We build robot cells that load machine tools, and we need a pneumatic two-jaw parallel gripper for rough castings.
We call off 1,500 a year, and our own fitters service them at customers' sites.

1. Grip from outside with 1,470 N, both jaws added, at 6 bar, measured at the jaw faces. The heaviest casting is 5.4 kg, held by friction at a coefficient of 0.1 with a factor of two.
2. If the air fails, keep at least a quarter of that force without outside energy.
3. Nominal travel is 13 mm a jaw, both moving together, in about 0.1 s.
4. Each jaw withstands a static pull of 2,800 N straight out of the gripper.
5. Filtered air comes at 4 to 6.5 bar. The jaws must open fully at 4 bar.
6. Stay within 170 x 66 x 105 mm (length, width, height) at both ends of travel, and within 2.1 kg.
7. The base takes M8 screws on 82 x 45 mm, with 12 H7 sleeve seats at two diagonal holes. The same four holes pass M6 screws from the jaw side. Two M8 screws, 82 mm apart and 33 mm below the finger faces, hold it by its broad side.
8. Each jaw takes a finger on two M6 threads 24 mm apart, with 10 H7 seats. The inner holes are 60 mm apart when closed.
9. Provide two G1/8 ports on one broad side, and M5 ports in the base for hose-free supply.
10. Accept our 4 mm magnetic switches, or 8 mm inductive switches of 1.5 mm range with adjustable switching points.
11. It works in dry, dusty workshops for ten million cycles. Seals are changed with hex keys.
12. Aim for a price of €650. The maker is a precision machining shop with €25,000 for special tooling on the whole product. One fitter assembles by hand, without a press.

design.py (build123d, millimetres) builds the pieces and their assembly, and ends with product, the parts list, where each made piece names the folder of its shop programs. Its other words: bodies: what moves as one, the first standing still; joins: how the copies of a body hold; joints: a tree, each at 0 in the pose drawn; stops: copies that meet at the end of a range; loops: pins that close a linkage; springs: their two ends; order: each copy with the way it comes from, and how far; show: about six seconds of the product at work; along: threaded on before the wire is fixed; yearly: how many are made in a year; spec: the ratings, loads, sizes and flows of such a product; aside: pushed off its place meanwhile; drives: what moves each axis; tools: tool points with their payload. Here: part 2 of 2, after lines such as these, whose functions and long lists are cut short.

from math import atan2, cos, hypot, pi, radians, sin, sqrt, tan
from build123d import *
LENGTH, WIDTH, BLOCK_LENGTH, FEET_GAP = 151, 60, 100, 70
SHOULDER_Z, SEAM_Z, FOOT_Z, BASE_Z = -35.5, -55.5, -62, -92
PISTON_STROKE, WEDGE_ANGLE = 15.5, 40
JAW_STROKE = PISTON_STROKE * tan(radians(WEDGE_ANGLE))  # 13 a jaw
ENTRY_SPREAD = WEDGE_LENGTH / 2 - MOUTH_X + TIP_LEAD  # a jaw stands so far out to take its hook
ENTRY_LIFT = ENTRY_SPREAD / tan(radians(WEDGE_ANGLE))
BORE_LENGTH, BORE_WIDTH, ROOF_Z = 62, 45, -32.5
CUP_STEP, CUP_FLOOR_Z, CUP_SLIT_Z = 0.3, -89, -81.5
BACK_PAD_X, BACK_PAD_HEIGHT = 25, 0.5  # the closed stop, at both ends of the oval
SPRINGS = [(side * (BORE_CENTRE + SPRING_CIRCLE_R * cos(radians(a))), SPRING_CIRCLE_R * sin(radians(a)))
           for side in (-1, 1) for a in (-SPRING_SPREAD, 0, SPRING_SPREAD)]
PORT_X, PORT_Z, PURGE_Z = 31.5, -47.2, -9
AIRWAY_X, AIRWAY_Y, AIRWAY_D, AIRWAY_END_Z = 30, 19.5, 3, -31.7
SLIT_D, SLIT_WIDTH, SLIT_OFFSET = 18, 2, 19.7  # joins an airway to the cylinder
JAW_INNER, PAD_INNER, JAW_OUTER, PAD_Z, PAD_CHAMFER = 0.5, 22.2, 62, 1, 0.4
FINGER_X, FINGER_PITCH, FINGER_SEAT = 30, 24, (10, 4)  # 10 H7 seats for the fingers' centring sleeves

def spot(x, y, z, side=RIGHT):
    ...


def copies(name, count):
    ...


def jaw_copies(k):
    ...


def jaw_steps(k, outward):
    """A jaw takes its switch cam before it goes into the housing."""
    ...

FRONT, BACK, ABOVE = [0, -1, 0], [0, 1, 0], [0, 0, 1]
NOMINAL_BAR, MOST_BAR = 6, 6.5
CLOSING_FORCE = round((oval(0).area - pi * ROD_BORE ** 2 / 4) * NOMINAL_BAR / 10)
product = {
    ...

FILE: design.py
    # Guide ribs, T-slots and hooks go together with PTFE grease; seals, cylinder, rod and springs with a seal grease that suits NBR
    "order": [
        {"put": ["Housing-1"]},
        {"put": ["Rod seal-1"], "from": BACK, "travel": 25},  # folded to pass the bore
        *jaw_steps(1, [1, 0, 0]),
        *jaw_steps(2, [-1, 0, 0]),
        # With the jaws 17.5 to 19 mm out, the wedge drops straight into both mouths, led by its rod. Pushed on, it draws them shut as in use.
        # Seen from the wedge, that last move is the housing's along the rod, and each jaw's along its hook
        {"put": ["Wedge hook-1"], "from": FRONT, "travel": 60,
         "aside": {**{name: [0, ENTRY_LIFT, 0] for name in ("Housing-1", "Rod seal-1")},
                   **{name: [side * ENTRY_SPREAD, ENTRY_LIFT, 0] for k, side in ((1, 1), (2, -1)) for name in jaw_copies(k)}}},
        {"put": ["Cover plate-1"], "from": FRONT, "travel": 10},
        {"put": copies("Plate screw", 4), "from": FRONT, "travel": 10},
        {"group": "piston", "steps": [{"put": ["Piston-1"]},
                                      {"put": ["Magnet-1"], "from": ABOVE, "travel": 10},
                                      {"put": ["Piston seal-1"], "from": FRONT, "travel": 10},  # stretched over the head
                                      {"put": ["Piston O-ring-1"], "from": FRONT, "travel": 32},
                                      {"put": copies("Grip spring", len(SPRINGS)), "from": FRONT, "travel": 45}]},
        # The piston comes from below, its springs standing in their pockets. Its screw has caught by three turns when they meet the roof,
        # and draws it home over their 26.5 mm of preload; here they have their fitted length
        {"put": ["@piston"], "from": BACK, "travel": 75},
        {"put": ["Piston screw-1"], "from": BACK, "travel": 50},
        {"put": copies("Centring sleeve", 2), "from": BACK, "travel": 30},
        {"group": "base", "steps": [{"put": ["Spring housing-1"]},
                                    {"put": ["Housing O-ring-1", *copies("Airway O-ring", 2)], "from": FRONT, "travel": 5},
                                    {"put": copies("Port plug", 2), "from": BACK, "travel": 10}]},
        {"put": ["@base"], "from": BACK, "travel": 40},
        {"put": copies("Housing screw", 4), "from": BACK, "travel": 45},
        {"put": ["Sensor bracket-1"], "from": [1, 0, 0], "travel": 30},
        {"put": ["Sensor bracket-2"], "from": [-1, 0, 0], "travel": 30},
        {"put": copies("Sensor plug", 2), "from": BACK, "travel": 70},
        {"put": ["Bracket screw-1", "Bracket screw-2"], "from": [1, 0, 0], "travel": 35},
        {"put": ["Bracket screw-3", "Bracket screw-4"], "from": [-1, 0, 0], "travel": 35},
        {"put": ["Slot stop-1"], "from": BACK, "travel": 70},
        {"put": ["Stop screw-1", "Port plug-3", "Type plate-1"], "from": ABOVE, "travel": 10},
    ],
    "show": [{"move": {"piston": PISTON_STROKE}, "seconds": 1.2}, {"move": {"piston": PISTON_STROKE / 3}, "seconds": 1},
             {"move": {"piston": PISTON_STROKE / 3}, "seconds": 1}, {"move": {"piston": PISTON_STROKE}, "seconds": 1.2},
             {"move": {"piston": 0}, "seconds": 1.4}],
    "spec": {
        "size": [LENGTH, PAD_Z - BASE_Z, WIDTH],
        "grams": 1850,  # an estimate for this size with springs
        "mates": [["Housing-1", "G1/8"], ["Spring housing-1", "M8"], ["Base jaw-1", "M6"], ["Base jaw-2", "M6"]],
        "loads": [{"in": "Housing-1", "bar": MOST_BAR}, {"in": "Spring housing-1", "bar": MOST_BAR},
                  {"on": "Base jaw-1", "newtons": 2800, "way": FRONT, "at": spot(FINGER_X + FINGER_PITCH / 2, 0, PAD_Z)},
                  {"joint": "right jaw", "newtons": 735}, {"joint": "left jaw", "newtons": 735}],
        # Closing, by air alone; the springs add 195 N a jaw or more
        "work": [{"drive": "piston", "by": "fluid", "out": name, "travel": JAW_STROKE, "newtons": 540, "rated": CLOSING_FORCE} for name in ("right jaw", "left jaw")],
        # A feeds the piston's back, and B its rod side
        "flows": [{"of": "air", "bar": MOST_BAR, "in": spot(-PORT_X, WIDTH / 2 - 2, PORT_Z), "out": spot(-BACK_PAD_X / 2, 0, CUP_FLOOR_Z + BACK_PAD_HEIGHT / 2)},
                  {"of": "air", "bar": MOST_BAR, "in": spot(PORT_X, WIDTH / 2 - 2, PORT_Z), "out": spot(0, AIRWAY_Y, ROOF_Z - SLIT_WIDTH)}],
    },
}
